**Hand-over after the visit: gripper for sprue take-out**

The customer builds take-out robots for injection moulding machines. The arm enters the open mould, grips the sprue, pulls it out and drops it into a grinder. They need a pneumatic gripper with two jaws that swing open and shut, and expect to take 5,000 a year.

What it handles:
- Sprues up to 0.6 kg, moved at up to 3 g (18 N), up to 6 mm thick where gripped.
- The sprue can sit 10 mm off centre either way across the gripper's thickness.
- The jaws must open at least 24 mm at the tips and reach at least 30 mm ahead of the frame.
- On thin flash the tips must pinch with at least 140 N at 6 bar.
- Closing takes no more than 0.15 s. Release must be positive, because sprues stick.

Duty and surroundings:
- One grip about every 10 seconds, day and night, among plastic crumbs.
- No lubricant may drip from the jaws or their drive onto the mould.
- Supply air is 6 bar, at times 8 bar, dry or oiled.
- A jaw tip sometimes hits the mould. It must take a 200 N blow, sideways or across the thickness, without bending.

Room, with the jaws in any position and without hose fittings: 190 mm long, 65 mm wide, 35 mm thick. Mass under 500 g.

What it connects to:
- The arm: four M4 screws, 30 mm across by 18 mm along, from either flat side.
- Two 4 mm air tubes on M5 fittings, both on the same narrow side.
- The customer's round 4 mm cylinder switches, which tell the robot whether the jaws are open or closed.
- A sensor bracket near the jaws, on either flat side: four M5 screws, 28 mm across by 15 mm along.

**Design reasoning**

**What the sprue and the mould ask for**

The design loads are the 18 N pull, the 140 N tip pinch and the 200 N blow. At one grip every 10 s the gripper makes about 3 million cycles a year, so the jaws are sized for fatigue and the joints for wear without dripping oil.

**Getting 140 N at the tips from a small cylinder**

1. **Cylinder: 20 mm bore.** It pushes with 31.4 N per bar: 188 N at 6 bar and 251 N at 8 bar.

2. **Swinging jaws on a toggle.** The paddles meet after 13.0 mm of piston travel, with half the thrust, 94 N, for each jaw.
   - A constant-ratio cam over the same travel, opening the tips by just 24 mm, turns each jaw 15.8° (0.276 rad). It gives 94 × 13 / 0.276 = 4.4 N m, or 101 N at a tip 44 mm from the pivot. Too little.
   - A toggle puts its leverage where the jaws close. The links then lean 70.7° from the rod, so each side carries 94 / cos 70.7° = 285 N on a 27.4 mm lever. That is 7.8 N m, or 177 N at the tip.
   - With the same toggle, a 16 mm bore gives 177 × 0.64 = 113 N and fails.

3. **Air both ways.** A return spring could take at most 188 × (1 − 140/177) = 39 N before the pinch fell short, and friction needs that margin. Air on the rod side pulls with 158 N at 6 bar and frees a stuck sprue.

4. **Never past dead centre.** The links stop 19° short of straight across when the paddles meet. Play and spring let them sink to about 16°, by estimate. The bumpers allow 15 mm of stroke, which ends the travel before centre. The gripper therefore cannot lock itself shut. It also holds only while there is pressure.

**Jaws that hold a tapered grip**

5. **Opening and paddle.** Eighteen degrees per jaw opens the teeth about 27 mm at the tip. The paddle is 34 × 26.5 mm, and its teeth reach 12 mm either side of centre.

6. **Teeth and a cross groove.** On a 6 mm sprue the jaws form a wedge that pushes it outwards.
   - Mid-paddle, each jaw stands 6.3° open and presses with 4.2 N m / 27 mm = 156 N. Holding 18 N needs a friction of 18 / 312 + sin 6.3° ≈ 0.17.
   - At the inner end the jaws stand nearly 15° open and the need rises to about 0.30. Smooth steel may not give that.
   - The paddles therefore carry pyramid teeth at 2 mm pitch. A round groove across them, 20 mm from the pivot, seats a cross runner by shape.

7. **Forged 42CrMo4, hardened.** A 200 N blow across the thickness, 40 mm from the pivot, bends the 9.6 × 7.7 mm web at the paddle's root: 6 × 200 × 30 / (7.7 × 9.6²) = 51 MPa. The 9.6 mm come from the pinch, which tires the arm more than the blow does; the sum stands with the weak spots. Forging suits 10,000 jaws a year. It asks for 4° draft on the paddle and for rounded edges. One jaw turned over serves both sides.

**Joints that run dry among crumbs**

8. **PTFE-lined bushes at all six joints.** At 8 bar and 16° a link pair carries 125.7 / sin 16° = 456 N. On a 4 × 10 mm bush that is 11 MPa. Each jaw turns on a 6 mm pin in two flanged bushes, whose flanges take the end thrust.

9. **Links above and below.** Two 1.9 mm links a side put the pins in double shear. The pins are pressed into the lower link, so they turn only in the bushes.

10. **A free crosshead.** Equal links cancel their side forces, so the crosshead has no guide. The 8 mm rod in its 16 mm bush takes what is left when one paddle is blocked.

**A body set by the robot's screws and switches**

11. **Extruded aluminium, 37 × 25 mm.** The M4 rows 30 mm apart leave at least 1.2 mm outside the threads. Two switch slots come with the profile. The 20 mm bore leaves 2.1 mm to them. Only 0.9 mm stands between slot and M4 thread, the thinnest wall here.

12. **Two steel plates on a neck.** The neck is 19.6 mm thick. With two 2.66 mm plates the front is 24.9 mm thick, level with the body. The plates carry the pivots and the bracket's M5 holes. Bracket screws must end flush inside, because the link pins pass within 0.5 mm.

**Air and switches**

Both M5 ports open on one narrow side. The rear one closes the jaws and the front one opens them. A ring magnet on the piston trips the customer's switches, whose leads leave at the rear. Nothing electrical is built in. The valve's exhaust throttles set the speed, planned at 150 mm/s. A regulator set to 6 bar comes in the box, and the manual has it fitted ahead of the robot's valve, so that 8 bar in the supply doesn't reach the jaws.

**How the pieces are made**

- Body: extrusion, sawn, milled, honed, hard anodised, bore polished.
- Side plates and links: stamped. The links are C45, hardened.
- Jaws: drop forged, drilled, teeth milled, hardened, bush seats ground, nickel plated.
- Crosshead: milled from C45 bar.
- Link pins: cold headed stainless 420, hardened and ground.
- Rod and pivot pins: turned stainless 420, hardened and ground.
- Piston, magnet carrier and end cap: turned 6061-T6.
- Spacer post: turned free-cutting steel.
- Bought: bushes, seals, wear ring, magnet, bumpers, circlip, E-clips and screws, and the regulator for the box.

**Stacking the toggle, then closing the cylinder**

1. Press in the rod bush from the rear. Snap in the rod seal from the neck's face.
2. Screw the pivot pins and post to the lower plate, and the plate to the neck.
3. Press the bushes into the crosshead and the jaws, and two pins into each lower link. Stand the lower links on their pin heads. Drop on the crosshead, the jaws and the upper links, and add the E-clips.
4. Build the piston group, grease it, slide it in from the rear and screw the rod into the crosshead with an 8 mm socket on the piston.
5. Push in the cap, fit the circlip and test for leaks.
6. Fit the upper plate, with thread locker on all screws.

For service, shut off the air and vent both tubes, or trapped air can shoot the cap out. Then the circlip comes out, an M4 screw pulls the cap, and the piston group unscrews to the rear. With the upper plate off and the crosshead pushed forward, the rod seal then comes out at the neck's face.

**Check against the brief**

| Target | Verdict |
|---|---|
| 0.6 kg at 3 g, 6 mm sprue | To be tested; needs friction of 0.17 from mid-paddle outwards, 0.30 at the inner end |
| Sprue 10 mm off centre | Met, 12 mm |
| Opening 24 mm | Met, 27 mm |
| Reach 30 mm | Met, 37 mm |
| Tip pinch 140 N at 6 bar | To be tested; 177 N before friction in seals and joints |
| Closing 0.15 s | To be tested; 13 mm at 150 mm/s is 0.09 s |
| Positive release | Met, 158 N pull at 6 bar |
| Endless duty among crumbs | To be tested, see below; crumbs can enter the toggle from the sides, so the test must include them |
| No dripping lubricant | To be tested; the joints run dry, and the rod seal holds back the cylinder's grease and the rod bush's oil, all but a thin film |
| Air up to 8 bar, dry or oiled | Cylinder greased for life; the regulator holds the gripper's air at 6 bar; jaw fatigue at 8 bar to be tested |
| 200 N blow | Web 51 MPa; side plates across the rear bracket holes, if each bends on its own, 6 × 200 × 78.5 / (2 × 21.8 × 2.66²) = 305 MPa, below the 355 MPa yield of S355; sideways on an open jaw the links see 8 N m / 19.8 mm = 405 N, below their 456 N; to be proved by test |
| 190 × 65 × 35 mm | Met without the check valve: 171 long, 55 over the closed knuckles, 29.3 over the pivot screws; the valve's room is to be checked |
| Under 500 g | I aimed at 425 g; the pieces add up to about 460 g without the check valve; to be weighed with it |
| Arm screws, ports, switches, bracket | Met in their sizes; that the magnet trips the switches is to be tested |
| 5,000 a year | Processes chosen for it |

Weak spots, all still open:
- With an arm 7.2 mm thick I estimate a peak of 260 MPa in the jaw at 8 bar, which leaves almost no fatigue margin. The arm is therefore a third thicker, 9.6 mm, and sees 260 × 3/4 = 195 MPa. The regulator's 6 bar bring that to about 195 × 6/8 = 146 MPa. The jaw still needs an endurance test at 8 bar. With joints worn until the bumper touches, the links sink to about 12°, and the peak is then about 260 × (94 / sin 12°) / 456 × 3/4 = 193 MPa.
- About 0.2 mm of wear brings the front bumper into contact, by estimate. From then on the pinch falls. An endurance run has to show after how many grips it nears 140 N; the manual must then call for new bushes before that, and the customer has yet to be asked whether such a service suits the duty.
- The grip is lost if the air fails, so holding the sprue through an air failure is missed. It takes a pilot-operated check valve on the rear port to keep the closing air in, with a hand vent to be opened before service; the model doesn't have it. Before release, the valve's type, its place and its pilot line from the front port have to be worked out. How long the grip then lasts, and what the valve costs in pinch, opening time and mass, has to be tested.

design.py (build123d, millimetres) builds the pieces and their assembly, and ends with product, the parts list, where each made piece names the folder of its shop programs. Its other words: bodies: what moves as one, the first standing still; joins: how the copies of a body hold; joints: a tree, each at 0 in the pose drawn; flexible: thin and springy; stops: copies that meet at the end of a range; loops: pins that close a linkage; order: each copy with the way it comes from, and how far; show: about six seconds of the product at work; stands: false if it is held, hung or bolted down; mounted: what a wall, door or bench holds; part_of: the larger machine; carries: the load of its use; yearly: how many are made in a year; spec: the ratings, loads, sizes and flows of such a product; drives: what moves each axis; tools: tool points with their payload.

FILE: design.py
"""Pneumatic angular sprue gripper, bore 20, stroke 15.

A double-acting piston pushes a crosshead. Two pairs of toggle links spread the tails of the jaws and so close the paddles.
X runs along the cylinder with zero at the step of the body; the paddles point to -X. The jaws stand open.
"""
import math

from build123d import *


# Threads and lead-ins
M4, M4_PITCH, M4_CORE, M4_CLEAR = 4, 0.7, 3.3, 4.5
M5, M5_PITCH, M5_CORE, M5_CLEAR = 5, 0.8, 4.2, 5.5
M5_RELIEF_D, M5_RELIEF_W = 3.8, 1.6  # thread relief before a shoulder
DRILL_POINT = 140  # carbide drills
LEAD = 0.3  # lead-in chamfer of holes and shaft ends
M4_SINK_D, M5_SINK_D = 4.8, 5.4  # countersunk mouths of the tapped holes
SEAL_LEAD = 30  # angle of the lead-ins that seals pass

# Body: an aluminium extrusion with a milled neck
BODY_L, BODY_W, BODY_H, BODY_R = 70, 37, 25, 0.5
BODY_BREAK = 0.2  # the edges of both ends are broken by so much; drawn sharp
NECK_L, NECK_W, NECK_H = 11, 36, 19.6
SLOT_PITCH, SLOT_D, SLOT_MOUTH, SLOT_SINK = 20, 4.2, 3.2, 2.4  # C-slots for 4 mm round cylinder switches
SIDE_LINE_PITCH, SIDE_LINE_DEPTH = 10, 0.3  # V-grooves along both narrow sides
TOP_LINE_DEPTH = 0.15  # centre line along the top
MOUNT_X, MOUNT_ALONG, MOUNT_ACROSS = 26, 18, 30  # four M4 mounting holes
MOUNT_THREAD = 10  # tapped this deep from both faces
PORT_XS = (17.5, 52.5)  # M5 air ports: the front one opens the jaws, the rear one closes them
PORT_THREAD, PORT_DRILL, THROTTLE_D = 5, 6.6, 1.5
BORE_D, BORE_X, CAP_X = 20, 15, 55  # the bore runs from BORE_X to the cap's collar; the cap's face stands at CAP_X
CAP_SEAT_D = 21  # for the cap's collar; both O-rings pass this seat and the circlip's groove without touching
CAP_FLOAT = 0.2  # between the cap and its cone, so that the circlip always enters its groove
CLIP_T, CLIP_GROOVE_D, CLIP_GROOVE_W = 1, 22, 1.1  # circlip DIN 472 21 x 1
CLIP_LUG, CLIP_BACK, CLIP_HOLE, CLIP_GAP = 4.2, 2.4, 2, 5
ROD_D = 8
BUSH_D, BUSH_L, BUSH_CHAMFER, BUSH_PRESS = 12, 16, 0.4, 0.04  # sold s7 for an H7 seat
BUSH_X = -3  # the bush's shoulder, as near the crosshead as the plate screws allow
SEAL_D, SEAL_L, SEAL_SEAT_L, SEAL_LIP = 11, 2.6, 3, 0.2  # U-cup; each lip is squeezed by SEAL_LIP
SEAL_SINK, WIPER_L = 1.5, 1.4  # the seal snaps into its groove from the neck's face, where its wiper lip stands
ROD_WAY_D = 9.5  # wide enough for a drift to reach the bush

# Side plates: the lower one is the upper one turned over
PLATE_T, PLATE_L, PLATE_W, PLATE_GAP = 2.66, 63, NECK_W, 0.5
NOSE_W, NOSE_R, PLATE_CORNER, PLATE_EDGE = 22, 40, 1.4, 0.4
FIX_X, FIX_PITCH, FIX_SINK_D = -6, 19, 9.5  # M5 countersunk screws into the neck
POST_X, POST_SINK_D = -45, 8.2  # M4 countersunk screw into the post
GRID_XS, GRID_ACROSS = (-19, -34), 28  # four M5 holes for accessories, and two plain holes between them
PIVOT_X, PIVOT_PITCH = -57.5, 13.5
POST_D = 8
POST_THREAD = 8.5

# Pivots
PIVOT_D, PIVOT_SEAT_L = 6, 1.4  # each end of the pin is screwed to the floor of a seat in the plate
PIVOT_THREAD, PIVOT_DRILL = 7, 8.5
PIN_PLAY = 0.03  # running clearance, taken off the shafts
PILOT_PLAY = 0.02  # locating clearance, taken off the shafts
FLANGE_D, FLANGE_T = 12, 1  # of the pivot bushes, which also take the jaw's end thrust
PIVOT_BUSH_D, PIVOT_BUSH_L = 8, 8  # flanged composite bush 6 x 8 x 8 in an H7 seat
WRAP_PRESS, WRAP_LEAD, WRAP_ANGLE = 0.03, 0.5, 20  # oversize and lead-in of the composite bushes; their butt joint is left off
JAW_FLOAT = 0.15

# Jaw: a forging, drawn closed about its pivot, with +Y toward the other jaw
JAW_OPEN = 18
FORGE_DRAFT = 4  # of the paddle's rim and the rib
# The dies give the arm's top and bottom the same draft; they are drawn flat
PADDLE_FROM, PADDLE_L, PADDLE_W, PADDLE_T = 10, 34, 26.5, 4.8
PADDLE_CORNER, PADDLE_EDGE = 4, 1.2
TOOTH_PITCH, TOOTH_H = 2, 0.8  # pyramids between crossed 90 degree grooves
GROOVE_AT, GROOVE_D, GROOVE_DEPTH = 20, 3 / 16 * IN, 1.2  # seat for a round runner, as wide as the ball mill
RIB_L, RIB_W, RIB_H, RIB_CORNER, RIB_EDGE = 31.5, 14.4, 1.2, 2, 0.8
ARM_H, ARM_EDGE, HUB_R = 9.6, 0.6, 6.2
WEB_SLANT, TAIL_SLANT, ARM_BLEND, VALLEY_AT = 19, 29.5, 30, 5.8  # the arm's outer faces, the radius between them, and how far from the pivot they meet
WEB_INNER, TAIL_W, TAIL_ROOT_W, HUB_BLEND = 5, 6, 8.5, 6  # the arm's inner faces; the tail widens toward the boss
BOSS_D, BOSS_H = 11, NECK_H - 2 * FLANGE_T - JAW_FLOAT
TAIL_L, TAIL_ANGLE = 28.5, 35.5
KNUCKLE_D, KNUCKLE_H = 8.5, 10.6
BOSS_ROOT, ARM_ROOT = 1, 0.8  # blends round the boss and where the arm meets the paddle
KNUCKLE_ROOT = 0.25  # blend round the knuckle, which stands only 0.5 mm proud of the arm

# Toggle
LINK_W, LINK_T, LINK_GAP = 8.5, 1.9, 0.1
LINK_L, HEAD_PITCH = 16, 16.4  # between the link's eyes, and between the crosshead's pins
HEAD_L, HEAD_W, HEAD_H, HEAD_EDGE, HEAD_BREAK = 8, 33, KNUCKLE_H, 0.8, 0.5
HEAD_HUB_L, HEAD_HUB_W, HEAD_HUB_SLANT, HEAD_HUB_ROOT = 2, 21, 30, 5  # the crosshead's back swells round its pins and the rod
HEAD_PILOT = 2  # recess that centres the rod
PIN_D, PIN_HEAD_D, PIN_HEAD_H = 4, 6, 2
PIN_PRESS = 0.02  # both pins are pressed into the lower link, so that they turn in the bushes and never in the eyes
LINK_BUSH_D, LINK_BUSH_L = 5.5, 10  # wrapped composite bush 4 x 5.5 x 10 in an H7 seat
ECLIP_GROOVE_D, ECLIP_GROOVE_W, ECLIP_D, ECLIP_T, PIN_END = 3.2, 0.65, 7, 0.6, 1  # E-clip DIN 6799 3.2

# Piston group and cap
STROKE = 15  # between the bumpers
BUMPER_D, BUMPER_BORE, BUMPER_T = 15, 7.5, 2
MAGNET_D, MAGNET_BORE, MAGNET_L, MAGNET_PLAY = 19, 12, 4, 0.2
CARRIER_FLANGE = 3
PISTON_D, PISTON_LAND = 19.8, 1.5
PISTON_TAIL_D, PISTON_TAIL_L = 17, 2.5  # keeps the rear port clear
BUTTON_D, BUTTON_L, BUTTON_AF = 9, 2, 8  # hexagon for an 8 mm socket; the rear bumper is stretched over it and sits behind it
WEAR_BORE, WEAR_L, WEAR_GAP, WEAR_PLAY, WEAR_FLOAT = 17, 4, 1, 0.05, 0.2
PISTON_RING, PISTON_RING_ROOT, PISTON_RING_W = (16, 2), 16.5, 2.5  # O-ring and its groove, whose spare room holds grease
PILOT_D, PILOT_L = 6, 2  # the rod's shank, and how far it enters the piston
PISTON_THREAD, PISTON_DRILL = 11, 12.5
FRONT_STUD, REAR_STUD = 6.8, 7.8  # M5 ends of the rod
ROD_NOSE_D = 7  # the rod's lead-in starts inside the seal's lip, and no edge follows it
CAP_L, CAP_SPIGOT_L, CAP_PLAY = 11, 8, 0.08  # the spigot enters the bore and seals there
CAP_RING, CAP_RING_ROOT, CAP_RING_W, CAP_RING_AT = (17, 1.5), 17.6, 2, 4  # O-ring and its groove
CAP_THREAD, CAP_DRILL = 5, 6.2  # M4 hole to pull the cap by
CAP_RECESS_D, CAP_RECESS_L = 11, 2.6  # room for the piston's button

# Screws: head diameter, head height, socket, length. The M4 screws and the rod's threads are tightened to 1.5 N m, the M5 screws to 4
FIX_SCREW, POST_SCREW, PIVOT_SCREW = (10, 2.8, 3, 12), (8, 2.3, 2.5, 10), (7.6, 2.2, 2.5, 6)

# Ratings
BAR, MOST_BAR, PAYLOAD_KG, PISTON_SPEED = 6, 8, 0.6, 150
PULL, KNOCK = 18, 200  # newtons: the payload at 3 g, and a blow on a paddle's tip


def polar(length, angle):
    return Vector(length * math.cos(math.radians(angle)), length * math.sin(math.radians(angle)))


def tan(angle):
    return math.tan(math.radians(angle))


def toggle(opening):
    """For jaws that stand so many degrees open: the knuckle on the -Y side, and the X of the crosshead."""
    knuckle = Vector(PIVOT_X, -PIVOT_PITCH / 2) + polar(TAIL_L, opening - TAIL_ANGLE)
    return knuckle, knuckle.X + math.sqrt(LINK_L**2 - (knuckle.Y + HEAD_PITCH / 2) ** 2)


def link_angle(opening):
    """How far the links lean out from the cylinder's axis."""
    return math.degrees(math.asin((-toggle(opening)[0].Y - HEAD_PITCH / 2) / LINK_L))


# Sizes that follow
KNUCKLE, HEAD_X = toggle(JAW_OPEN)
CLOSING = HEAD_X - toggle(0)[1]  # the piston's travel until the paddles meet, without play
NOSE_X = -PLATE_GAP - PLATE_L
NOSE_L = math.sqrt(NOSE_R**2 - (NOSE_R - (PLATE_W - NOSE_W) / 2) ** 2)
PLATE_Z = NECK_H / 2 + PLATE_T
AXIS_Z = PLATE_Z + PIVOT_SCREW[1]
MOUNT_HOLES = [(MOUNT_X + k * MOUNT_ALONG, s * MOUNT_ACROSS / 2) for k in (0, 1) for s in (-1, 1)]
FIX_HOLES = [(FIX_X, s * FIX_PITCH / 2) for s in (-1, 1)]
GRID_HOLES = [(x, s * GRID_ACROSS / 2) for x in GRID_XS for s in (-1, 1)]
PLAIN_HOLES = [(x, 0) for x in GRID_XS]
PIVOT_HOLES = [(PIVOT_X, s * PIVOT_PITCH / 2) for s in (-1, 1)]
HEAD_HOLES = [(0, s * HEAD_PITCH / 2) for s in (-1, 1)]
LINK_HOLES = [(s * LINK_L / 2, 0) for s in (-1, 1)]
SEAL_X = SEAL_SINK - NECK_L
CAP_STEP = (CAP_SEAT_D - BORE_D) / 2
CAP_CONE = CAP_STEP / tan(SEAL_LEAD)
CONE_X = CAP_X + CAP_SPIGOT_L + CAP_PLAY / 2 / tan(SEAL_LEAD) - CAP_FLOAT
CLIP_X = CAP_X + CAP_L
TOOTH_Y = PIVOT_PITCH / 2  # the teeth meet on the centre line
FACE_Y = TOOTH_Y - TOOTH_H
BACK_Y = FACE_Y - PADDLE_T
PADDLE_X = -PADDLE_FROM - PADDLE_L / 2
PADDLE_BACK = Location((0, BACK_Y, 0), (-90, 0, 0))
TOOTH_COLUMNS, TOOTH_ROWS = int(PADDLE_L / TOOTH_PITCH), int(PADDLE_W / TOOTH_PITCH)
TAIL_END = polar(TAIL_L, -TAIL_ANGLE)
LINK_Z = KNUCKLE_H / 2 + LINK_GAP
PIN_Z = -LINK_Z - LINK_T  # the underside of the lower link
PIN_GRIP = LINK_GAP - 2 * PIN_Z
PIVOT_L = NECK_H + 2 * PIVOT_SEAT_L
PIN_L = PIN_GRIP + ECLIP_GROOVE_W + PIN_END
CARRIER_X = BORE_X + STROKE + BUMPER_T
CARRIER_L = CARRIER_FLANGE + MAGNET_L + MAGNET_PLAY
PISTON_X = CARRIER_X + CARRIER_L
PISTON_L = CAP_X - BUMPER_T - PISTON_X
WEAR_GROOVE_W = WEAR_L + WEAR_FLOAT
PISTON_RING_AT = 2 * PISTON_LAND + WEAR_GROOVE_W
ROD_X = HEAD_X + HEAD_L / 2 - HEAD_PILOT  # the rod's front shoulder
ROD_L = CARRIER_X - ROD_X
SHANK_L = CARRIER_L + PILOT_L
THRUST = math.pi / 4 * BORE_D**2 / 10  # newtons a bar

UP = (Align.CENTER, Align.CENTER, Align.MIN)
DOWN = (Align.CENTER, Align.CENTER, Align.MAX)


def turned(*outline, on=Plane.XY):
    """Revolves a half section, given as (diameter, z), about the Z of a plane."""
    with BuildSketch(Plane(on.origin, on.x_dir, -on.y_dir), mode=Mode.PRIVATE) as half:
        Polygon(*[(d / 2, z) for d, z in outline], align=None)
    return revolve(half.sketch, Axis(on.origin, on.z_dir), mode=Mode.PRIVATE)


def point(d):
    """The length of a drill's point."""
    return d / 2 / tan(DRILL_POINT / 2)


def tapped_hole(d, core, thread, drill):
    """A blind tapped hole that runs from z = 0 down."""
    return turned((0, 0), (d, 0), (d, -thread), (core, -thread), (core, -drill), (0, -drill - point(core)))


def sink(d):
    """A 90 degree countersink that runs from z = 0 down."""
    return turned((0, 0), (d, 0), (0, -d / 2))


def rims(part, *diameters):
    """The round edges of these diameters."""
    return part.edges().filter_by(GeomType.CIRCLE).filter_by(lambda e: any(abs(2 * e.radius - d) < 1e-4 for d in diameters))


def body_section():
    """The extruded profile, with X across the width and Y up."""
    with BuildSketch() as section:
        RectangleRounded(BODY_W, BODY_H, BODY_R)
        with Locations(*[(s * SLOT_PITCH / 2, BODY_H / 2 - SLOT_SINK) for s in (-1, 1)]):
            Circle(SLOT_D / 2, mode=Mode.SUBTRACT)
            Rectangle(SLOT_MOUTH, SLOT_SINK, align=(Align.CENTER, Align.MIN), mode=Mode.SUBTRACT)
        with GridLocations(BODY_W, SIDE_LINE_PITCH, 2, 2):
            RegularPolygon(SIDE_LINE_DEPTH, 4, mode=Mode.SUBTRACT)
        with Locations((0, BODY_H / 2)):
            RegularPolygon(TOP_LINE_DEPTH, 4, mode=Mode.SUBTRACT)
    return section.sketch


def make_body():
    section = body_section()
    cylinder = turned(
        (0, -NECK_L), (ROD_WAY_D + 2 * LEAD, -NECK_L), (ROD_WAY_D, LEAD / tan(SEAL_LEAD) - NECK_L), (ROD_WAY_D, BUSH_X), (BUSH_D, BUSH_X),
        (BUSH_D, BORE_X - LEAD), (BUSH_D + 2 * LEAD, BORE_X), (BORE_D, BORE_X), (BORE_D, CONE_X), (CAP_SEAT_D, CONE_X + CAP_CONE),
        (CAP_SEAT_D, BODY_L - CAP_CONE), (CAP_SEAT_D + 2 * CAP_STEP, BODY_L), (0, BODY_L), on=Plane.YZ)
    port, port_mouth, mount_mouth = tapped_hole(M5, M5_CORE, PORT_THREAD, PORT_DRILL), sink(M5_SINK_D), sink(M4_SINK_D)
    with BuildPart() as body:
        with BuildSketch(Plane.YZ.offset(-NECK_L)):
            add(section)
        extrude(amount=NECK_L + BODY_L)
        with BuildSketch(Plane.YZ):  # neck
            Rectangle(BODY_W, BODY_H)
            Rectangle(NECK_W, NECK_H, mode=Mode.SUBTRACT)
        extrude(amount=-NECK_L, mode=Mode.SUBTRACT)
        add(cylinder, mode=Mode.SUBTRACT)  # rod way, bush seat, bore and cap seat
        with Locations(Plane.YZ.offset(SEAL_X)):
            Cylinder(SEAL_D / 2, SEAL_SEAT_L, align=UP, mode=Mode.SUBTRACT)
        with Locations(Plane.YZ.offset(CLIP_X + CLIP_T)):
            Cylinder(CLIP_GROOVE_D / 2, CLIP_GROOVE_W, align=DOWN, mode=Mode.SUBTRACT)
        with Locations(*FIX_HOLES):
            Hole(M5 / 2)
        with Locations(*MOUNT_HOLES):
            Hole(M4_CORE / 2)
        for face in (Plane.XY, Plane.XY.rotated((180, 0, 0))):
            with Locations(face.offset(BODY_H / 2)), Locations(*MOUNT_HOLES):
                Cylinder(M4 / 2, MOUNT_THREAD, align=DOWN, mode=Mode.SUBTRACT)
                add(mount_mouth, mode=Mode.SUBTRACT)
        with Locations(Plane.XZ.offset(BODY_W / 2)), Locations(*[(x, 0) for x in PORT_XS]):
            add(port, mode=Mode.SUBTRACT)
            add(port_mouth, mode=Mode.SUBTRACT)
            Cylinder(THROTTLE_D / 2, BODY_W / 2, align=DOWN, mode=Mode.SUBTRACT)
    return body.part


def plate_outline():
    with BuildSketch() as outline:
        with BuildLine():
            Polyline((-PLATE_GAP, 0), (-PLATE_GAP, PLATE_W / 2), (NOSE_X + NOSE_L, PLATE_W / 2))
            RadiusArc((NOSE_X + NOSE_L, PLATE_W / 2), (NOSE_X, NOSE_W / 2), -NOSE_R)
            Line((NOSE_X, NOSE_W / 2), (NOSE_X, 0))
            mirror(about=Plane.XZ)
        make_face()
        ends = outline.vertices().filter_by(lambda v: abs(v.Y) > 1).group_by(Axis.X)
        fillet(ends[0] + ends[-1], PLATE_CORNER)
    return outline.sketch


def make_side_plate():
    outline = plate_outline()
    with BuildPart() as plate:
        extrude(outline, PLATE_T, dir=(0, 0, 1))
        fillet(plate.edges().group_by(Axis.Z)[-1], PLATE_EDGE)
        with Locations((0, 0, PLATE_T)):
            with Locations(*FIX_HOLES):
                CounterSinkHole(M5_CLEAR / 2, FIX_SINK_D / 2, counter_sink_angle=90)
            with Locations((POST_X, 0)):
                CounterSinkHole(M4_CLEAR / 2, POST_SINK_D / 2, counter_sink_angle=90)
            with Locations(*GRID_HOLES):
                CounterSinkHole(M5 / 2, M5_SINK_D / 2, counter_sink_angle=90)
            with Locations(*PLAIN_HOLES):
                Hole(M5_CORE / 2)
        with Locations(Plane.XY.rotated((180, 0, 0))), Locations(*PIVOT_HOLES):
            CounterBoreHole(M4_CLEAR / 2, PIVOT_D / 2, PIVOT_SEAT_L)
        chamfer(rims(plate, PIVOT_D).group_by(Axis.Z)[0], LEAD)
    return plate.part


def jaw_arm(height):
    """The lever from the paddle past the pivot to the knuckle."""
    valley = polar(VALLEY_AT, -90 - JAW_OPEN)
    web_end = valley + polar((BACK_Y - valley.Y) / math.sin(math.radians(WEB_SLANT)), 180 - WEB_SLANT)
    tail_end = valley + polar(TAIL_L, -TAIL_SLANT)
    across = polar(TAIL_W, 90 - TAIL_SLANT)
    inside = valley.dot(across) / TAIL_W + TAIL_ROOT_W  # from the pivot to the root of the tail's inner face
    hub_start = polar(HUB_R, math.degrees(math.asin(inside / HUB_R)) - TAIL_SLANT)
    hub_end = polar(HUB_R, 180 - math.degrees(math.asin(WEB_INNER / HUB_R)))
    with BuildPart() as arm:
        with BuildSketch() as outline:
            with BuildLine():
                Polyline(hub_end, (web_end.X, WEB_INNER), web_end, valley, tail_end, tail_end + across, hub_start)
                RadiusArc(hub_start, hub_end, -HUB_R)
            make_face()
            for corner, radius in ((valley, ARM_BLEND), (hub_start, HUB_BLEND), (hub_end, HUB_BLEND)):
                fillet(outline.vertices().sort_by_distance(corner)[0], radius)
        extrude(amount=height / 2, both=True)
        fillet(arm.edges().filter_by(Plane.XY), ARM_EDGE)
    return arm.part


def jaw_paddle(thickness):
    """The plain paddle with its rib; its back lies on z = 0 and its tip points to -X."""
    with BuildPart() as rib:
        with BuildSketch(Plane.XY.offset(PADDLE_EDGE)), Locations((-PADDLE_FROM - RIB_L / 2 - LEAD, 0)):
            RectangleRounded(RIB_L, RIB_W, RIB_CORNER)
        extrude(amount=-RIB_H - PADDLE_EDGE, taper=FORGE_DRAFT)
        fillet(rib.edges().group_by(Axis.Z)[0], RIB_EDGE)
    with BuildPart() as paddle:
        with BuildSketch(), Locations((PADDLE_X, 0)):
            RectangleRounded(PADDLE_L, PADDLE_W, PADDLE_CORNER)
        extrude(amount=thickness, taper=FORGE_DRAFT)
        fillet(paddle.edges().group_by(Axis.Z)[0], PADDLE_EDGE)
        add(rib.part)
    return paddle.part


def jaw_blank():
    """Arm, boss, knuckle and paddle with the blends between them; no holes and no teeth yet."""
    arm, paddle = jaw_arm(ARM_H), jaw_paddle(PADDLE_T + TOOTH_H)
    with BuildPart() as blank:
        add(arm)
        Cylinder(BOSS_D / 2, BOSS_H)
        fillet(blank.edges(Select.NEW), BOSS_ROOT)
        with Locations(TAIL_END):
            Cylinder(KNUCKLE_D / 2, KNUCKLE_H)
        fillet(blank.edges(Select.NEW), KNUCKLE_ROOT)
        with Locations(PADDLE_BACK):
            add(paddle)
        fillet(blank.edges(Select.NEW), ARM_ROOT)
    return blank.part


def make_jaw():
    blank = jaw_blank()
    with BuildPart() as jaw:
        add(blank)
        Hole(PIVOT_BUSH_D / 2, BOSS_H)
        with Locations(TAIL_END):
            Hole(LINK_BUSH_D / 2, BOSS_H)
        chamfer(rims(jaw, PIVOT_BUSH_D), FLANGE_T)  # clears the bend of the bush's flange
        chamfer(rims(jaw, LINK_BUSH_D).filter_by(lambda e: abs(e.center().Z) > KNUCKLE_H / 2 - LEAD), LEAD)
        chamfer(rims(jaw, KNUCKLE_D).filter_by(lambda e: abs(e.center().Z) > KNUCKLE_H / 2 - LEAD / 2), LEAD / 2)
        with BuildSketch(), Locations((PADDLE_X, FACE_Y + TOOTH_PITCH / 2)):  # grooves across the paddle
            with GridLocations(TOOTH_PITCH, 0, TOOTH_COLUMNS + 1, 1):
                RegularPolygon(TOOTH_PITCH / 2, 4)
        extrude(amount=PADDLE_W, both=True, mode=Mode.SUBTRACT)
        with BuildSketch(Plane.YZ.offset(PADDLE_X)), Locations((FACE_Y + TOOTH_PITCH / 2, 0)):  # grooves along it
            with GridLocations(0, TOOTH_PITCH, 1, TOOTH_ROWS + 1):
                RegularPolygon(TOOTH_PITCH / 2, 4)
        extrude(amount=PADDLE_L / 2, both=True, mode=Mode.SUBTRACT)
        with Locations((-GROOVE_AT, FACE_Y - GROOVE_DEPTH + GROOVE_D / 2)):
            Cylinder(GROOVE_D / 2, 2 * PADDLE_W, mode=Mode.SUBTRACT)
    return jaw.part


def crosshead_corners():
    """The outline's corners as (x, y, radius), clockwise from the front; the pins stand on x = 0."""
    rear = HEAD_L / 2
    back, foot = rear - HEAD_HUB_L, HEAD_HUB_W / 2 + HEAD_HUB_L / tan(HEAD_HUB_SLANT)
    half = [(back - HEAD_L, HEAD_W / 2, HEAD_EDGE), (back, HEAD_W / 2, HEAD_EDGE), (back, foot, HEAD_HUB_ROOT), (rear, HEAD_HUB_W / 2, HEAD_EDGE)]
    return half + [(x, -y, radius) for x, y, radius in reversed(half)]


def make_crosshead():
    corners = crosshead_corners()
    with BuildPart() as head:
        with BuildSketch() as outline:
            Polygon(*[(x, y) for x, y, radius in reversed(corners)], align=None)
            for x, y, radius in corners:
                fillet(outline.vertices().sort_by_distance((x, y, 0))[0], radius)
        extrude(amount=HEAD_H / 2, both=True)
        chamfer(head.edges().filter_by(Plane.XY), HEAD_BREAK)
        with Locations(*HEAD_HOLES):
            Hole(LINK_BUSH_D / 2)
        with Locations(Plane.YZ.offset(HEAD_L / 2)):
            CounterBoreHole(M5 / 2, ROD_D / 2, HEAD_PILOT)
        chamfer(rims(head, LINK_BUSH_D) + rims(head, ROD_D).sort_by(Axis.X)[-1:], LEAD)
    return head.part


def make_link():
    with BuildPart() as link:
        with BuildSketch():
            SlotCenterToCenter(LINK_L, LINK_W)
            with Locations(*LINK_HOLES):
                Circle(PIN_D / 2, mode=Mode.SUBTRACT)
        extrude(amount=LINK_T)
        chamfer(rims(link, PIN_D).group_by(Axis.Z)[0], LEAD)  # the pins enter from below
    return link.part


def make_link_pin():
    """The shank stands on z = 0, and begins with the seat that is pressed into the lower link."""
    with BuildPart() as pin:
        Cylinder(PIN_HEAD_D / 2, PIN_HEAD_H, align=DOWN)
        Cylinder((PIN_D + PIN_PRESS) / 2, LINK_T, align=UP)
        Cylinder((PIN_D - PIN_PLAY) / 2, PIN_L, align=UP)
        ends = pin.edges().filter_by(GeomType.CIRCLE).sort_by(Axis.Z)
        chamfer([ends[0], ends[-1]], LEAD)
        with BuildSketch(Plane.XY.offset(PIN_GRIP)):
            Circle(PIN_D / 2)
            Circle(ECLIP_GROOVE_D / 2, mode=Mode.SUBTRACT)
        extrude(amount=ECLIP_GROOVE_W, mode=Mode.SUBTRACT)
    return pin.part


def make_pivot_pin():
    hole = tapped_hole(M4, M4_CORE, PIVOT_THREAD, PIVOT_DRILL)
    with BuildPart() as pin:
        Cylinder((PIVOT_D - PIN_PLAY) / 2, PIVOT_L / 2, align=UP)
        chamfer(pin.edges().sort_by(Axis.Z)[-1], LEAD)
        with Locations((0, 0, PIVOT_L / 2)):
            add(hole, mode=Mode.SUBTRACT)
        mirror(about=Plane.XY)
    return pin.part


def make_spacer_post():
    with BuildPart() as post:
        Cylinder(POST_D / 2, NECK_H)
        chamfer(rims(post, POST_D), LEAD)
        Hole(M4_CORE / 2)
        with Locations(*[(0, 0, s * (NECK_H - POST_THREAD) / 2) for s in (-1, 1)]):
            Cylinder(M4 / 2, POST_THREAD, mode=Mode.SUBTRACT)
    return post.part


def rod_stud(length):
    """An M5 stud with its relief, from a shoulder on z = 0 up."""
    tip = (M5 - M5_RELIEF_D) / 2
    return turned((0, 0), (M5_RELIEF_D, 0), (M5_RELIEF_D, M5_RELIEF_W), (M5, M5_RELIEF_W), (M5, length - tip), (M5_RELIEF_D, length), (0, length))


def make_rod():
    """The front shoulder lies on z = 0."""
    # The lathe's centre hole stays in the rear stud; it is left off here
    d, shank = ROD_D - PIN_PLAY, PILOT_D - PILOT_PLAY
    shaft = turned((0, 0), (ROD_NOSE_D, 0), (d, (d - ROD_NOSE_D) / 2 / tan(SEAL_LEAD)), (d, ROD_L), (shank, ROD_L),
                   (shank, ROD_L + SHANK_L - (shank - M5) / 2), (M5, ROD_L + SHANK_L), (0, ROD_L + SHANK_L))
    front, rear = rod_stud(FRONT_STUD), rod_stud(REAR_STUD)
    with BuildPart() as rod:
        add(shaft)
        add(front, rotation=(180, 0, 0))
        with Locations((0, 0, ROD_L + SHANK_L)):
            add(rear)
    return rod.part


def groove(outside, root, start, width):
    """The room of a ring groove."""
    return turned((root, start), (outside, start), (outside, start + width), (root, start + width))


def make_piston():
    """The face toward the rod lies on z = 0."""
    grooves = [groove(BORE_D, WEAR_BORE, PISTON_LAND, WEAR_GROOVE_W), groove(BORE_D, PISTON_RING_ROOT, PISTON_RING_AT, PISTON_RING_W)]
    hole = tapped_hole(M5, M5_CORE, PISTON_THREAD, PISTON_DRILL)
    with BuildPart() as piston:
        Cylinder(PISTON_D / 2, PISTON_L - PISTON_TAIL_L, align=UP)
        chamfer(rims(piston, PISTON_D), LEAD)
        Cylinder(PISTON_TAIL_D / 2, PISTON_L, align=UP)
        Cylinder(BUMPER_BORE / 2, PISTON_L + BUMPER_T, align=UP)
        with Locations((0, 0, PISTON_L + BUMPER_T)):
            Cylinder(BUTTON_D / 2, BUTTON_L, align=UP)
        chamfer(piston.edges().sort_by(Axis.Z)[-1], LEAD)
        add(grooves, mode=Mode.SUBTRACT)
        add(hole, rotation=(180, 0, 0), mode=Mode.SUBTRACT)
        Cylinder(PILOT_D / 2, PILOT_L + LEAD, align=UP, mode=Mode.SUBTRACT)
        chamfer(rims(piston, PILOT_D).sort_by(Axis.Z)[0], LEAD)
        with BuildSketch(Plane.XY.offset(PISTON_L + BUMPER_T)):
            Circle(BUTTON_D)
            RegularPolygon(BUTTON_AF / 2, 6, major_radius=False, mode=Mode.SUBTRACT)
        extrude(amount=BUTTON_L, mode=Mode.SUBTRACT)
    return piston.part


def make_magnet_carrier():
    with BuildPart() as carrier:
        Cylinder(MAGNET_D / 2, CARRIER_FLANGE, align=UP)
        Cylinder((MAGNET_BORE - MAGNET_PLAY) / 2, CARRIER_L, align=UP)
        Hole(PILOT_D / 2)
        chamfer(carrier.edges().group_by(Axis.Z)[0] + rims(carrier, MAGNET_BORE - MAGNET_PLAY).sort_by(Axis.Z)[-1:], LEAD)
    return carrier.part


def make_end_cap():
    """The face toward the piston lies on z = 0; the collar is shut in between the body's cone and the circlip."""
    spigot, collar = BORE_D - CAP_PLAY, CAP_SEAT_D - CAP_PLAY
    plug = turned((0, 0), (spigot - 2 * CAP_STEP, 0), (spigot, CAP_CONE), (spigot, CAP_SPIGOT_L),
                  (collar, CAP_SPIGOT_L + CAP_CONE), (collar, CAP_L), (0, CAP_L))
    ring_groove = groove(CAP_SEAT_D, CAP_RING_ROOT, CAP_RING_AT, CAP_RING_W)
    hole = tapped_hole(M4, M4_CORE, CAP_THREAD, CAP_DRILL)
    with BuildPart() as cap:
        add(plug)
        add(ring_groove, mode=Mode.SUBTRACT)
        Cylinder(CAP_RECESS_D / 2, CAP_RECESS_L, align=UP, mode=Mode.SUBTRACT)
        with Locations((0, 0, CAP_L)):
            add(hole, mode=Mode.SUBTRACT)
    return cap.part


# Bought pieces
def ring(outside, bore, length):
    with BuildPart() as part:
        Cylinder(outside / 2, length, align=UP)
        Hole(bore / 2)
    return part.part


def make_magnet():
    return ring(MAGNET_D, MAGNET_BORE, MAGNET_L)


def make_bumper():
    return ring(BUMPER_D, BUMPER_BORE, BUMPER_T)


def make_rod_bush():
    with BuildPart() as bush:
        add(ring(BUSH_D + BUSH_PRESS, ROD_D, BUSH_L))
        chamfer(rims(bush, BUSH_D + BUSH_PRESS, ROD_D), BUSH_CHAMFER)
    return bush.part


def make_link_bush():
    outside, nose = LINK_BUSH_D + WRAP_PRESS, LINK_BUSH_D - 2 * WRAP_LEAD * tan(WRAP_ANGLE)
    half = turned((PIN_D, 0), (outside, 0), (outside, LINK_BUSH_L / 2 - WRAP_LEAD), (nose, LINK_BUSH_L / 2), (PIN_D, LINK_BUSH_L / 2))
    with BuildPart() as bush:
        add(half)
        mirror(about=Plane.XY)
        chamfer(rims(bush, PIN_D), LEAD / 2)
    return bush.part


def make_pivot_bush():
    """The flange stands on z = 0."""
    outside, nose, end = PIVOT_BUSH_D + WRAP_PRESS, PIVOT_BUSH_D - 2 * WRAP_LEAD * tan(WRAP_ANGLE), FLANGE_T - PIVOT_BUSH_L
    sleeve = turned((PIVOT_D, end), (nose, end), (outside, end + WRAP_LEAD), (outside, 0), (FLANGE_D, 0), (FLANGE_D, FLANGE_T), (PIVOT_D, FLANGE_T))
    with BuildPart() as bush:
        add(sleeve)
        chamfer(rims(bush, PIVOT_D).sort_by(Axis.Z)[0], LEAD)
        fillet(rims(bush, PIVOT_D).sort_by(Axis.Z)[-1], FLANGE_T)
    return bush.part


def make_wear_ring():
    with BuildPart() as band:
        add(ring(BORE_D - WEAR_PLAY, WEAR_BORE, WEAR_L))
        Box(BORE_D, WEAR_GAP, WEAR_L, align=(Align.MIN, Align.CENTER, Align.MIN), mode=Mode.SUBTRACT)
    return band.part


def make_rod_seal():
    """The heel stands on z = 0; the lips open toward the pressure, and the wiper points the other way."""
    inner, outer, middle = ROD_D - 2 * SEAL_LIP, SEAL_D + 2 * SEAL_LIP, (ROD_D + SEAL_D) / 2
    cup = turned((ROD_D, 0), (ROD_D - SEAL_LIP, -WIPER_L), (ROD_D + 2 * LEAD, -WIPER_L), (ROD_WAY_D - LEAD, 0),
                 (SEAL_D, 0), (SEAL_D, SEAL_L / 3), (outer, SEAL_L - LEAD), (SEAL_D, SEAL_L), (middle + 2 * LEAD, SEAL_L),
                 (middle, SEAL_L / 2), (middle - 2 * LEAD, SEAL_L), (ROD_D, SEAL_L), (inner, SEAL_L - LEAD), (ROD_D, SEAL_L / 3))
    with BuildPart() as seal:
        add(cup)
    return seal.part


def make_o_ring(bore, cord):
    with BuildPart() as o_ring:
        Torus((bore + cord) / 2, cord / 2)
    return o_ring.part


def make_circlip():
    outer = CLIP_GROOVE_D / 2
    reach, across = outer - CLIP_LUG + CLIP_HOLE, CLIP_GAP / 2 + CLIP_HOLE
    turn = math.asin(across / reach)
    with BuildPart() as clip:
        with BuildSketch() as flat:
            Circle(outer + CLIP_BACK)
            with Locations((0, -CLIP_BACK / 5)):
                Circle(outer - CLIP_BACK * 4 / 5, mode=Mode.SUBTRACT)
            with Locations(Rot(0, 0, math.degrees(turn))), Locations((-CLIP_GAP / 4, -outer)):
                Rectangle(2 * CLIP_HOLE + CLIP_GAP / 2, 2 * CLIP_LUG)
            mirror(about=Plane.YZ)
            Circle(outer, mode=Mode.INTERSECT)
            Rectangle(CLIP_GAP, 2 * outer, align=(Align.CENTER, Align.MAX), mode=Mode.SUBTRACT)
            fillet(flat.vertices(), CLIP_BACK / 5)
            with Locations(*[(s * across, -reach * math.cos(turn)) for s in (-1, 1)]):
                Circle(CLIP_HOLE / 2, mode=Mode.SUBTRACT)
        extrude(amount=CLIP_T)
    return clip.part


def make_e_clip():
    """Open toward +X."""
    with BuildPart() as clip:
        with BuildSketch():
            Circle(ECLIP_D / 2)
            Circle(ECLIP_GROOVE_D / 2, mode=Mode.SUBTRACT)
            Rectangle(ECLIP_D, ECLIP_GROOVE_D - ECLIP_T, align=(Align.MIN, Align.CENTER), mode=Mode.SUBTRACT)
            with Locations(*[polar(ECLIP_GROOVE_D / 2, s * 125) for s in (-1, 1)]):
                Circle(ECLIP_GROOVE_D / 4, mode=Mode.SUBTRACT)
        extrude(amount=ECLIP_T)
    return clip.part


def make_countersunk_screw(d, head, high, socket, length):
    """DIN 7991; the top of the head lies on z = 0."""
    rim = high - (head - d) / 2
    blank = turned((0, 0), (head, 0), (head, -rim), (d, -high), (d, LEAD - length), (d - 2 * LEAD, -length), (0, -length))
    with BuildPart() as screw:
        add(blank)
        with BuildSketch():
            RegularPolygon(socket / 2, 6, major_radius=False)
        extrude(amount=rim - high, mode=Mode.SUBTRACT)
    return screw.part


def make_button_screw(d, head, high, socket, length):
    """ISO 7380; the head stands on z = 0."""
    with BuildPart() as screw:
        with BuildSketch(Plane.XZ):
            with BuildLine():
                Polyline((socket * 2 / 3, high), (0, high), (0, -length), (d / 2 - LEAD, -length), (d / 2, LEAD - length), (d / 2, 0), (head / 2, 0), (head / 2, LEAD))
                RadiusArc((head / 2, LEAD), (socket * 2 / 3, high), -d)
            make_face()
        revolve(axis=Axis.Z)
        with BuildSketch(Plane.XY.offset(high)):
            RegularPolygon(socket / 2, 6, major_radius=False)
        extrude(amount=-high * 2 / 3, mode=Mode.SUBTRACT)
    return screw.part


def at(x, y=0, z=0):
    """A place, measured from the cylinder's axis."""
    return Pos(x, y, AXIS_Z + z)


def on_axis(x):
    """A place for a round piece whose Z runs along the cylinder."""
    return at(x) * Rot(0, 90, 0)


def proud(d, screw, sink):
    """How far a countersunk head stands above its plate."""
    head, high, socket, length = screw
    return high - (sink - d) / 2

FACES = [at(0), at(0) * Rot(180, 0, 0)]  # the upper half, and the lower one turned over; likewise the near and the far jaw
PIN_SPOTS = [(HEAD_X, -HEAD_PITCH / 2), (HEAD_X, HEAD_PITCH / 2), (KNUCKLE.X, KNUCKLE.Y), (KNUCKLE.X, -KNUCKLE.Y)]

if __name__ == "__main__":
    plate, jaw, link, link_pin, pivot_pin = make_side_plate(), make_jaw(), make_link(), make_link_pin(), make_pivot_pin()
    pivot_bush, link_bush, bumper, e_clip = make_pivot_bush(), make_link_bush(), make_bumper(), make_e_clip()
    fix_screw, post_screw = make_countersunk_screw(M5, *FIX_SCREW), make_countersunk_screw(M4, *POST_SCREW)
    pivot_screw = make_button_screw(M4, *PIVOT_SCREW)
    link_places = [at((HEAD_X + KNUCKLE.X) / 2, s * (KNUCKLE.Y - HEAD_PITCH / 2) / 2) * Rot(0, 0, s * link_angle(JAW_OPEN)) for s in (1, -1)]
    assembly = Compound(children=[
        at(0) * make_body(),  # Body-1
        on_axis(SEAL_X) * make_rod_seal(),  # Rod seal-1
        on_axis(BUSH_X) * make_rod_bush(),  # Rod bush-1
        on_axis(CAP_X) * make_end_cap(),  # End cap-1
        on_axis(CAP_X + CAP_RING_AT + CAP_RING_W / 2) * make_o_ring(*CAP_RING),  # Cap O-ring-1
        on_axis(CLIP_X) * make_circlip(),  # Circlip-1
        on_axis(ROD_X) * make_rod(),  # Rod-1
        on_axis(CARRIER_X) * make_magnet_carrier(),  # Magnet carrier-1
        on_axis(CARRIER_X + CARRIER_FLANGE + MAGNET_PLAY / 2) * make_magnet(),  # Magnet-1
        on_axis(PISTON_X) * make_piston(),  # Piston-1
        on_axis(PISTON_X + PISTON_LAND + WEAR_FLOAT / 2) * make_wear_ring(),  # Wear ring-1
        on_axis(PISTON_X + PISTON_RING_AT + PISTON_RING_W / 2) * make_o_ring(*PISTON_RING),  # Piston O-ring-1
        *[on_axis(x - BUMPER_T) * bumper for x in (CARRIER_X, CAP_X)],  # Bumper
        at(HEAD_X) * make_crosshead(),  # Crosshead-1
        *[side * Pos(PIVOT_X, -PIVOT_PITCH / 2) * Rot(0, 0, JAW_OPEN) * jaw for side in FACES],  # Jaw
        *[place * Pos(0, 0, z) * link for place in link_places for z in (LINK_Z, PIN_Z)],  # Link
        *[at(x, y, PIN_Z) * link_pin for x, y in PIN_SPOTS],  # Link pin
        *[at(x, y) * link_bush for x, y in PIN_SPOTS],  # Link bush
        *[at(x, y, PIN_Z + PIN_GRIP + (ECLIP_GROOVE_W - ECLIP_T) / 2) * Rot(0, 0, math.copysign(90, -y)) * e_clip for x, y in PIN_SPOTS],  # E-clip
        *[face * Pos(0, 0, NECK_H / 2) * plate for face in FACES],  # Side plate
        at(POST_X) * make_spacer_post(),  # Spacer post-1
        *[at(x, y) * pivot_pin for x, y in PIVOT_HOLES],  # Pivot pin
        *[at(x, y) * Rot(turn, 0, 0) * Pos(0, 0, BOSS_H / 2) * pivot_bush for x, y in PIVOT_HOLES for turn in (0, 180)],  # Pivot bush
        *[face * Pos(x, y, PLATE_Z + proud(M5, FIX_SCREW, FIX_SINK_D)) * fix_screw for face in FACES for x, y in FIX_HOLES],  # Plate screw
        *[face * Pos(POST_X, 0, PLATE_Z + proud(M4, POST_SCREW, POST_SINK_D)) * post_screw for face in FACES],  # Post screw
        *[face * Pos(x, y, PLATE_Z) * pivot_screw for face in FACES for x, y in PIVOT_HOLES],  # Pivot screw
    ])


def male(d, pitch, start, end):
    return {"male": True, "d": d, "pitch": pitch, "from": [0, 0, start], "to": [0, 0, end]}


def female(d, pitch, start, end):
    return {"male": False, "d": d, "pitch": pitch, "from": list(start), "to": list(end)}


def spot(x, y=0, z=0):
    return [x, y, AXIS_Z + z]


def on_paddle(x):
    """A point on the teeth of the near jaw."""
    return list(at(*PIVOT_HOLES[0]).position + Vector(x, TOOTH_Y).rotate(Axis.Z, JAW_OPEN))


def copies(name, *numbers):
    return [f"{name}-{n}" for n in numbers]


def step(names, way, travel):
    return {"put": [names] if isinstance(names, str) else names, "from": way, "travel": travel}


ABOVE, BELOW, FRONT, REAR, NEAR, FAR = [0, 0, 1], [0, 0, -1], [-1, 0, 0], [1, 0, 0], [0, -1, 0], [0, 1, 0]
NICKEL = "#c6bfae satin nickel"
LINED = "mild steel strip with sintered bronze and PTFE lining"
LINK_SWING = link_angle(0) - link_angle(JAW_OPEN)

# Supply: filtered air at 2.5 to 8 bar, held to 6 by the regulator from the box, then through a 5/2 valve on the robot to the two M5 ports.
# Rear port: close. Front port: open.
# Lubrication: bore, rod, wear ring, O-rings and rod seal are greased for life at assembly with NLGI 2 lithium grease for pneumatic seals,
# so the air may be dry or oiled. All six joints of the toggle and the jaws run dry in PTFE-lined bushes.
# The gripper carries no electrics. The valve, the stop circuit and the switches that read the piston's magnet belong to the robot.
product = {
    "name": "Pneumatic angular sprue gripper 2015",
    "yearly": 5000,
    "pieces": {
        "Body": {"folder": "body", "material": "aluminium 6063-T6", "finish": "#6c7275 anodised aluminium"},
        "Side plate": {"folder": "side_plate", "material": "structural steel S355", "finish": NICKEL},
        "Jaw": {"folder": "jaw", "material": "alloy steel 42CrMo4", "finish": NICKEL},
        "Crosshead": {"folder": "crosshead", "material": "steel C45", "finish": NICKEL,
                      "threads": [female(M5, M5_PITCH, (HEAD_L / 2 - HEAD_PILOT, 0, 0), (-HEAD_L / 2 - HEAD_HUB_L, 0, 0))]},
        "Link": {"folder": "link", "material": "steel C45", "finish": "blackened steel"},
        "Link pin": {"folder": "link_pin", "material": "stainless steel 420", "finish": "stainless steel"},
        "Pivot pin": {"folder": "pivot_pin", "material": "stainless steel 420", "finish": "stainless steel"},
        "Spacer post": {"folder": "spacer_post", "material": "free-cutting steel 11SMnPb30", "finish": NICKEL},
        "Rod": {"folder": "rod", "material": "stainless steel 420", "finish": "stainless steel",
                "threads": [male(M5, M5_PITCH, -M5_RELIEF_W, -FRONT_STUD), male(M5, M5_PITCH, ROD_L + SHANK_L + M5_RELIEF_W, ROD_L + SHANK_L + REAR_STUD)]},
        "Piston": {"folder": "piston", "material": "aluminium 6061-T6", "finish": "aluminium",
                   "threads": [female(M5, M5_PITCH, (0, 0, PILOT_L + LEAD), (0, 0, PISTON_THREAD))]},
        "Magnet carrier": {"folder": "magnet_carrier", "material": "aluminium 6061-T6", "finish": "aluminium"},
        "End cap": {"folder": "end_cap", "material": "aluminium 6061-T6", "finish": "anodised aluminium"},
        "Magnet": {"bought": "cylinder piston magnet ring 19 x 12 x 4, bonded ferrite, magnetised along", "material": "bonded ferrite", "finish": "dark grey", "grams": 2.5},
        "Wear ring": {"bought": "split piston guide ring 20 x 17 x 4, acetal", "material": "acetal (POM)", "finish": "white plastic", "grams": 0.5, "flexible": True},
        "Bumper": {"bought": "urethane cushion washer 7.5 x 15 x 2, 90 Shore A", "material": "polyurethane rubber", "finish": "#d9b44a rubber", "grams": 0.3},
        "Rod seal": {"bought": "pneumatic rod seal 8 x 11 x 2.6 with wiper lip, NBR u-cup, 10 bar", "material": "rubber NBR", "finish": "black rubber", "grams": 0.15},
        "Piston O-ring": {"bought": "ORING 16x2", "material": "rubber NBR"},
        "Cap O-ring": {"bought": "ORING 17x1.5", "material": "rubber NBR"},
        "Rod bush": {"bought": "sintered bronze bush 8 x 12 x 16", "material": "sintered bronze SINT-A50, oil-soaked", "finish": "bronze, brass-coloured", "grams": 6.64},
        "Pivot bush": {"bought": "flanged composite bush 6 x 8 x 8, flange 12", "material": LINED, "finish": "bronze, brass-coloured", "grams": 1.79},
        "Link bush": {"bought": "wrapped composite bush 4 x 5.5 x 10", "material": LINED, "finish": "tin-plated steel", "grams": 0.85},
        "Circlip": {"bought": "bore circlip DIN 472 21 x 1, groove 22 x 1.1", "material": "spring steel", "finish": "blackened spring steel", "grams": 1, "flexible": True},
        "E-clip": {"bought": "DIN6799 3.2"},
        "Plate screw": {"bought": "countersunk socket screw DIN 7991 M5 x 12, 8.8, nickel-plated", "material": "steel", "finish": NICKEL, "grams": 2.3,
                        "threads": [male(M5, M5_PITCH, -FIX_SCREW[1], -FIX_SCREW[3])]},
        "Post screw": {"bought": "countersunk socket screw DIN 7991 M4 x 10, 8.8, nickel-plated", "material": "steel", "finish": NICKEL, "grams": 1.2,
                       "threads": [male(M4, M4_PITCH, -POST_SCREW[1], -POST_SCREW[3])]},
        "Pivot screw": {"bought": "ISO7380 M4x6", "finish": NICKEL},
    },
    "bodies": {
        "frame": ["Body-1"],
        "piston": ["Rod-1", "Piston-1", "Magnet carrier-1", "Magnet-1", "Wear ring-1", "Piston O-ring-1", "Crosshead-1",
                   *copies("Bumper", 1, 2), *copies("Link bush", 1, 2)],
        "near links": [*copies("Link", 1, 2), *copies("Link pin", 1, 3), *copies("E-clip", 1, 3)],
        "far links": [*copies("Link", 3, 4), *copies("Link pin", 2, 4), *copies("E-clip", 2, 4)],
        "near jaw": ["Jaw-1", "Link bush-3", *copies("Pivot bush", 1, 2)],
        "far jaw": ["Jaw-2", "Link bush-4", *copies("Pivot bush", 3, 4)],
    },
    # The piston is set on the rod with strong thread locker, the crosshead and all ten screws with medium; it has no join here
    "joins": [["Rod bush-1", "Body-1", "press"],
              ["Circlip-1", "Body-1", "snap"],
              ["Bumper-1", "Rod-1", "press"],  # stretched onto the rod and captive there
              *[[pin, "Link-2", "press"] for pin in copies("Link pin", 1, 3)],
              *[[pin, "Link-4", "press"] for pin in copies("Link pin", 2, 4)],
              *[[bush, "Crosshead-1", "press"] for bush in copies("Link bush", 1, 2)],
              *[[bush, "Jaw-1", "press"] for bush in ("Link bush-3", *copies("Pivot bush", 1, 2))],
              *[[bush, "Jaw-2", "press"] for bush in ("Link bush-4", *copies("Pivot bush", 3, 4))]],
    # The paddles meet after 13 mm, with the links 19 degrees short of straight. Play and spring let the piston sink up to 1 mm further,
    # where the air's push is balanced; the rest of the 15 mm between the bumpers is a reserve for wear
    "joints": [
        {"name": "piston", "type": "slide", "on": "frame", "moves": "piston", "at": spot(BORE_X), "axis": FRONT, "range": [0, CLOSING]},
        {"name": "near jaw", "type": "hinge", "on": "frame", "moves": "near jaw", "at": spot(*PIVOT_HOLES[0]), "axis": BELOW, "range": [0, JAW_OPEN]},
        {"name": "far jaw", "type": "hinge", "on": "frame", "moves": "far jaw", "at": spot(*PIVOT_HOLES[1]), "axis": ABOVE, "range": [0, JAW_OPEN]},
        {"name": "near links", "type": "hinge", "on": "piston", "moves": "near links", "at": spot(*PIN_SPOTS[0]), "axis": ABOVE, "range": [0, LINK_SWING]},
        {"name": "far links", "type": "hinge", "on": "piston", "moves": "far links", "at": spot(*PIN_SPOTS[1]), "axis": BELOW, "range": [0, LINK_SWING]},
    ],
    "loops": [
        {"between": ["near links", "near jaw"], "at": spot(*PIN_SPOTS[2]), "axis": ABOVE},
        {"between": ["far links", "far jaw"], "at": spot(*PIN_SPOTS[3]), "axis": ABOVE},
    ],
    "stops": [{"joint": "piston", "at": 0, "between": ["Bumper-2", "End cap-1"]}, {"joint": "piston", "at": CLOSING, "between": ["Jaw-1", "Jaw-2"]}],
    # The drive is rated by its push; the pull that opens the jaws is 158 N, and the valve's exhaust throttles set the speed
    "drives": [{"joint": "piston", "by": ["Body-1", "Piston-1"], "rated": round(BAR * THRUST), "peak": round(MOST_BAR * THRUST), "speed": PISTON_SPEED, "brake": False}],
    # Both paddles share the payload; it is listed on the near one
    "tools": [{"on": "Jaw-1", "at": on_paddle(PADDLE_X), "payload_kg": PAYLOAD_KG}],
    "carries": [{"on": copies("Jaw", 1, 2), "newtons": PULL, "way": FRONT}],
    "order": [
        {"put": ["Body-1"]},
        step("Rod bush-1", REAR, 80),
        step("Rod seal-1", FRONT, 10),
        {"group": "lower plate", "steps": [
            {"put": ["Side plate-2"]},
            step([*copies("Pivot pin", 1, 2), "Spacer post-1"], ABOVE, 10),
            step([*copies("Pivot screw", 3, 4), "Post screw-2"], BELOW, 15)]},
        step("@lower plate", BELOW, 35),
        step(copies("Plate screw", 3, 4), BELOW, 20),
        # The toggle is stacked from above on the lower plate, where each lower link stands on the heads of its two pins
        {"group": "near pin link", "steps": [{"put": ["Link-2"]}, step(copies("Link pin", 1, 3), BELOW, 20)]},
        {"group": "far pin link", "steps": [{"put": ["Link-4"]}, step(copies("Link pin", 2, 4), BELOW, 20)]},
        step("@near pin link", ABOVE, 30),
        step("@far pin link", ABOVE, 30),
        {"group": "crosshead", "steps": [{"put": ["Crosshead-1"]}, step(copies("Link bush", 1, 2), ABOVE, 15)]},
        step("@crosshead", ABOVE, 25),  # the other hand holds both links side by side
        {"group": "near jaw", "steps": [{"put": ["Jaw-1"]}, step(["Pivot bush-1", "Link bush-3"], ABOVE, 25), step("Pivot bush-2", BELOW, 25)]},
        {"group": "far jaw", "steps": [{"put": ["Jaw-2"]}, step(["Pivot bush-3", "Link bush-4"], ABOVE, 25), step("Pivot bush-4", BELOW, 25)]},
        step("@near jaw", ABOVE, 35),  # the boss finds its pivot pin before the knuckle meets its link pin
        step("@far jaw", ABOVE, 35),
        step(copies("Link", 1, 3), ABOVE, 15),
        step(copies("E-clip", 1, 3), NEAR, 20),  # the other hand holds the lower link up
        step(copies("E-clip", 2, 4), FAR, 20),
        {"group": "piston", "steps": [
            {"put": ["Rod-1"]},
            step("Bumper-1", FRONT, 60),
            step("Magnet carrier-1", REAR, 25),
            step("Magnet-1", REAR, 25),
            step("Piston-1", REAR, 20),
            step("Wear ring-1", FRONT, 70),  # opened at its split and sprung into its groove
            step("Piston O-ring-1", REAR, 15),
            step("Bumper-2", REAR, 10)]},
        step("@piston", REAR, 100),  # greased, pushed through the seal, and screwed into the crosshead by the piston's hexagon
        {"group": "cap", "steps": [{"put": ["End cap-1"]}, step("Cap O-ring-1", FRONT, 12)]},
        step("@cap", REAR, 25),
        step("Circlip-1", REAR, 10),
        step("Side plate-1", ABOVE, 15),
        step([*copies("Plate screw", 1, 2), "Post screw-1", *copies("Pivot screw", 1, 2)], ABOVE, 20),
    ],
    "show": [
        {"move": {"piston": CLOSING}, "seconds": 1.4},
        {"move": {"piston": CLOSING}, "seconds": 0.8},
        {"move": {"piston": 0}, "seconds": 1.2},
        {"move": {"piston": CLOSING}, "seconds": 0.6},
        {"move": {"piston": CLOSING}, "seconds": 1},
        {"move": {"piston": 0}, "seconds": 1},
    ],
    "stands": False,
    "mounted": ["Body-1"],
    "part_of": "sprue picker robot",
    "spec": {
        "size": [171, None, None],
        "grams": 460,
        "mates": [["Body-1", "M5"], ["Body-1", "M4"]],
        "loads": [{"in": "Body-1", "bar": MOST_BAR}, {"joint": "piston", "newtons": round(MOST_BAR * THRUST)},
                  *[{"on": "Jaw-1", "newtons": KNOCK, "way": way, "at": on_paddle(PADDLE_CORNER - PADDLE_FROM - PADDLE_L)} for way in (BELOW, NEAR)]],
        "work": [{"drive": "piston", "by": "fluid", "out": "near jaw", "travel": JAW_OPEN, "rated": round(BAR * THRUST)}],
        "flows": [{"of": "air", "bar": BAR, "in": spot(x, LEAD - BODY_W / 2), "out": spot(x, (LEAD - BORE_D) / 2), "bore": THROTTLE_D} for x in PORT_XS],
    },
}
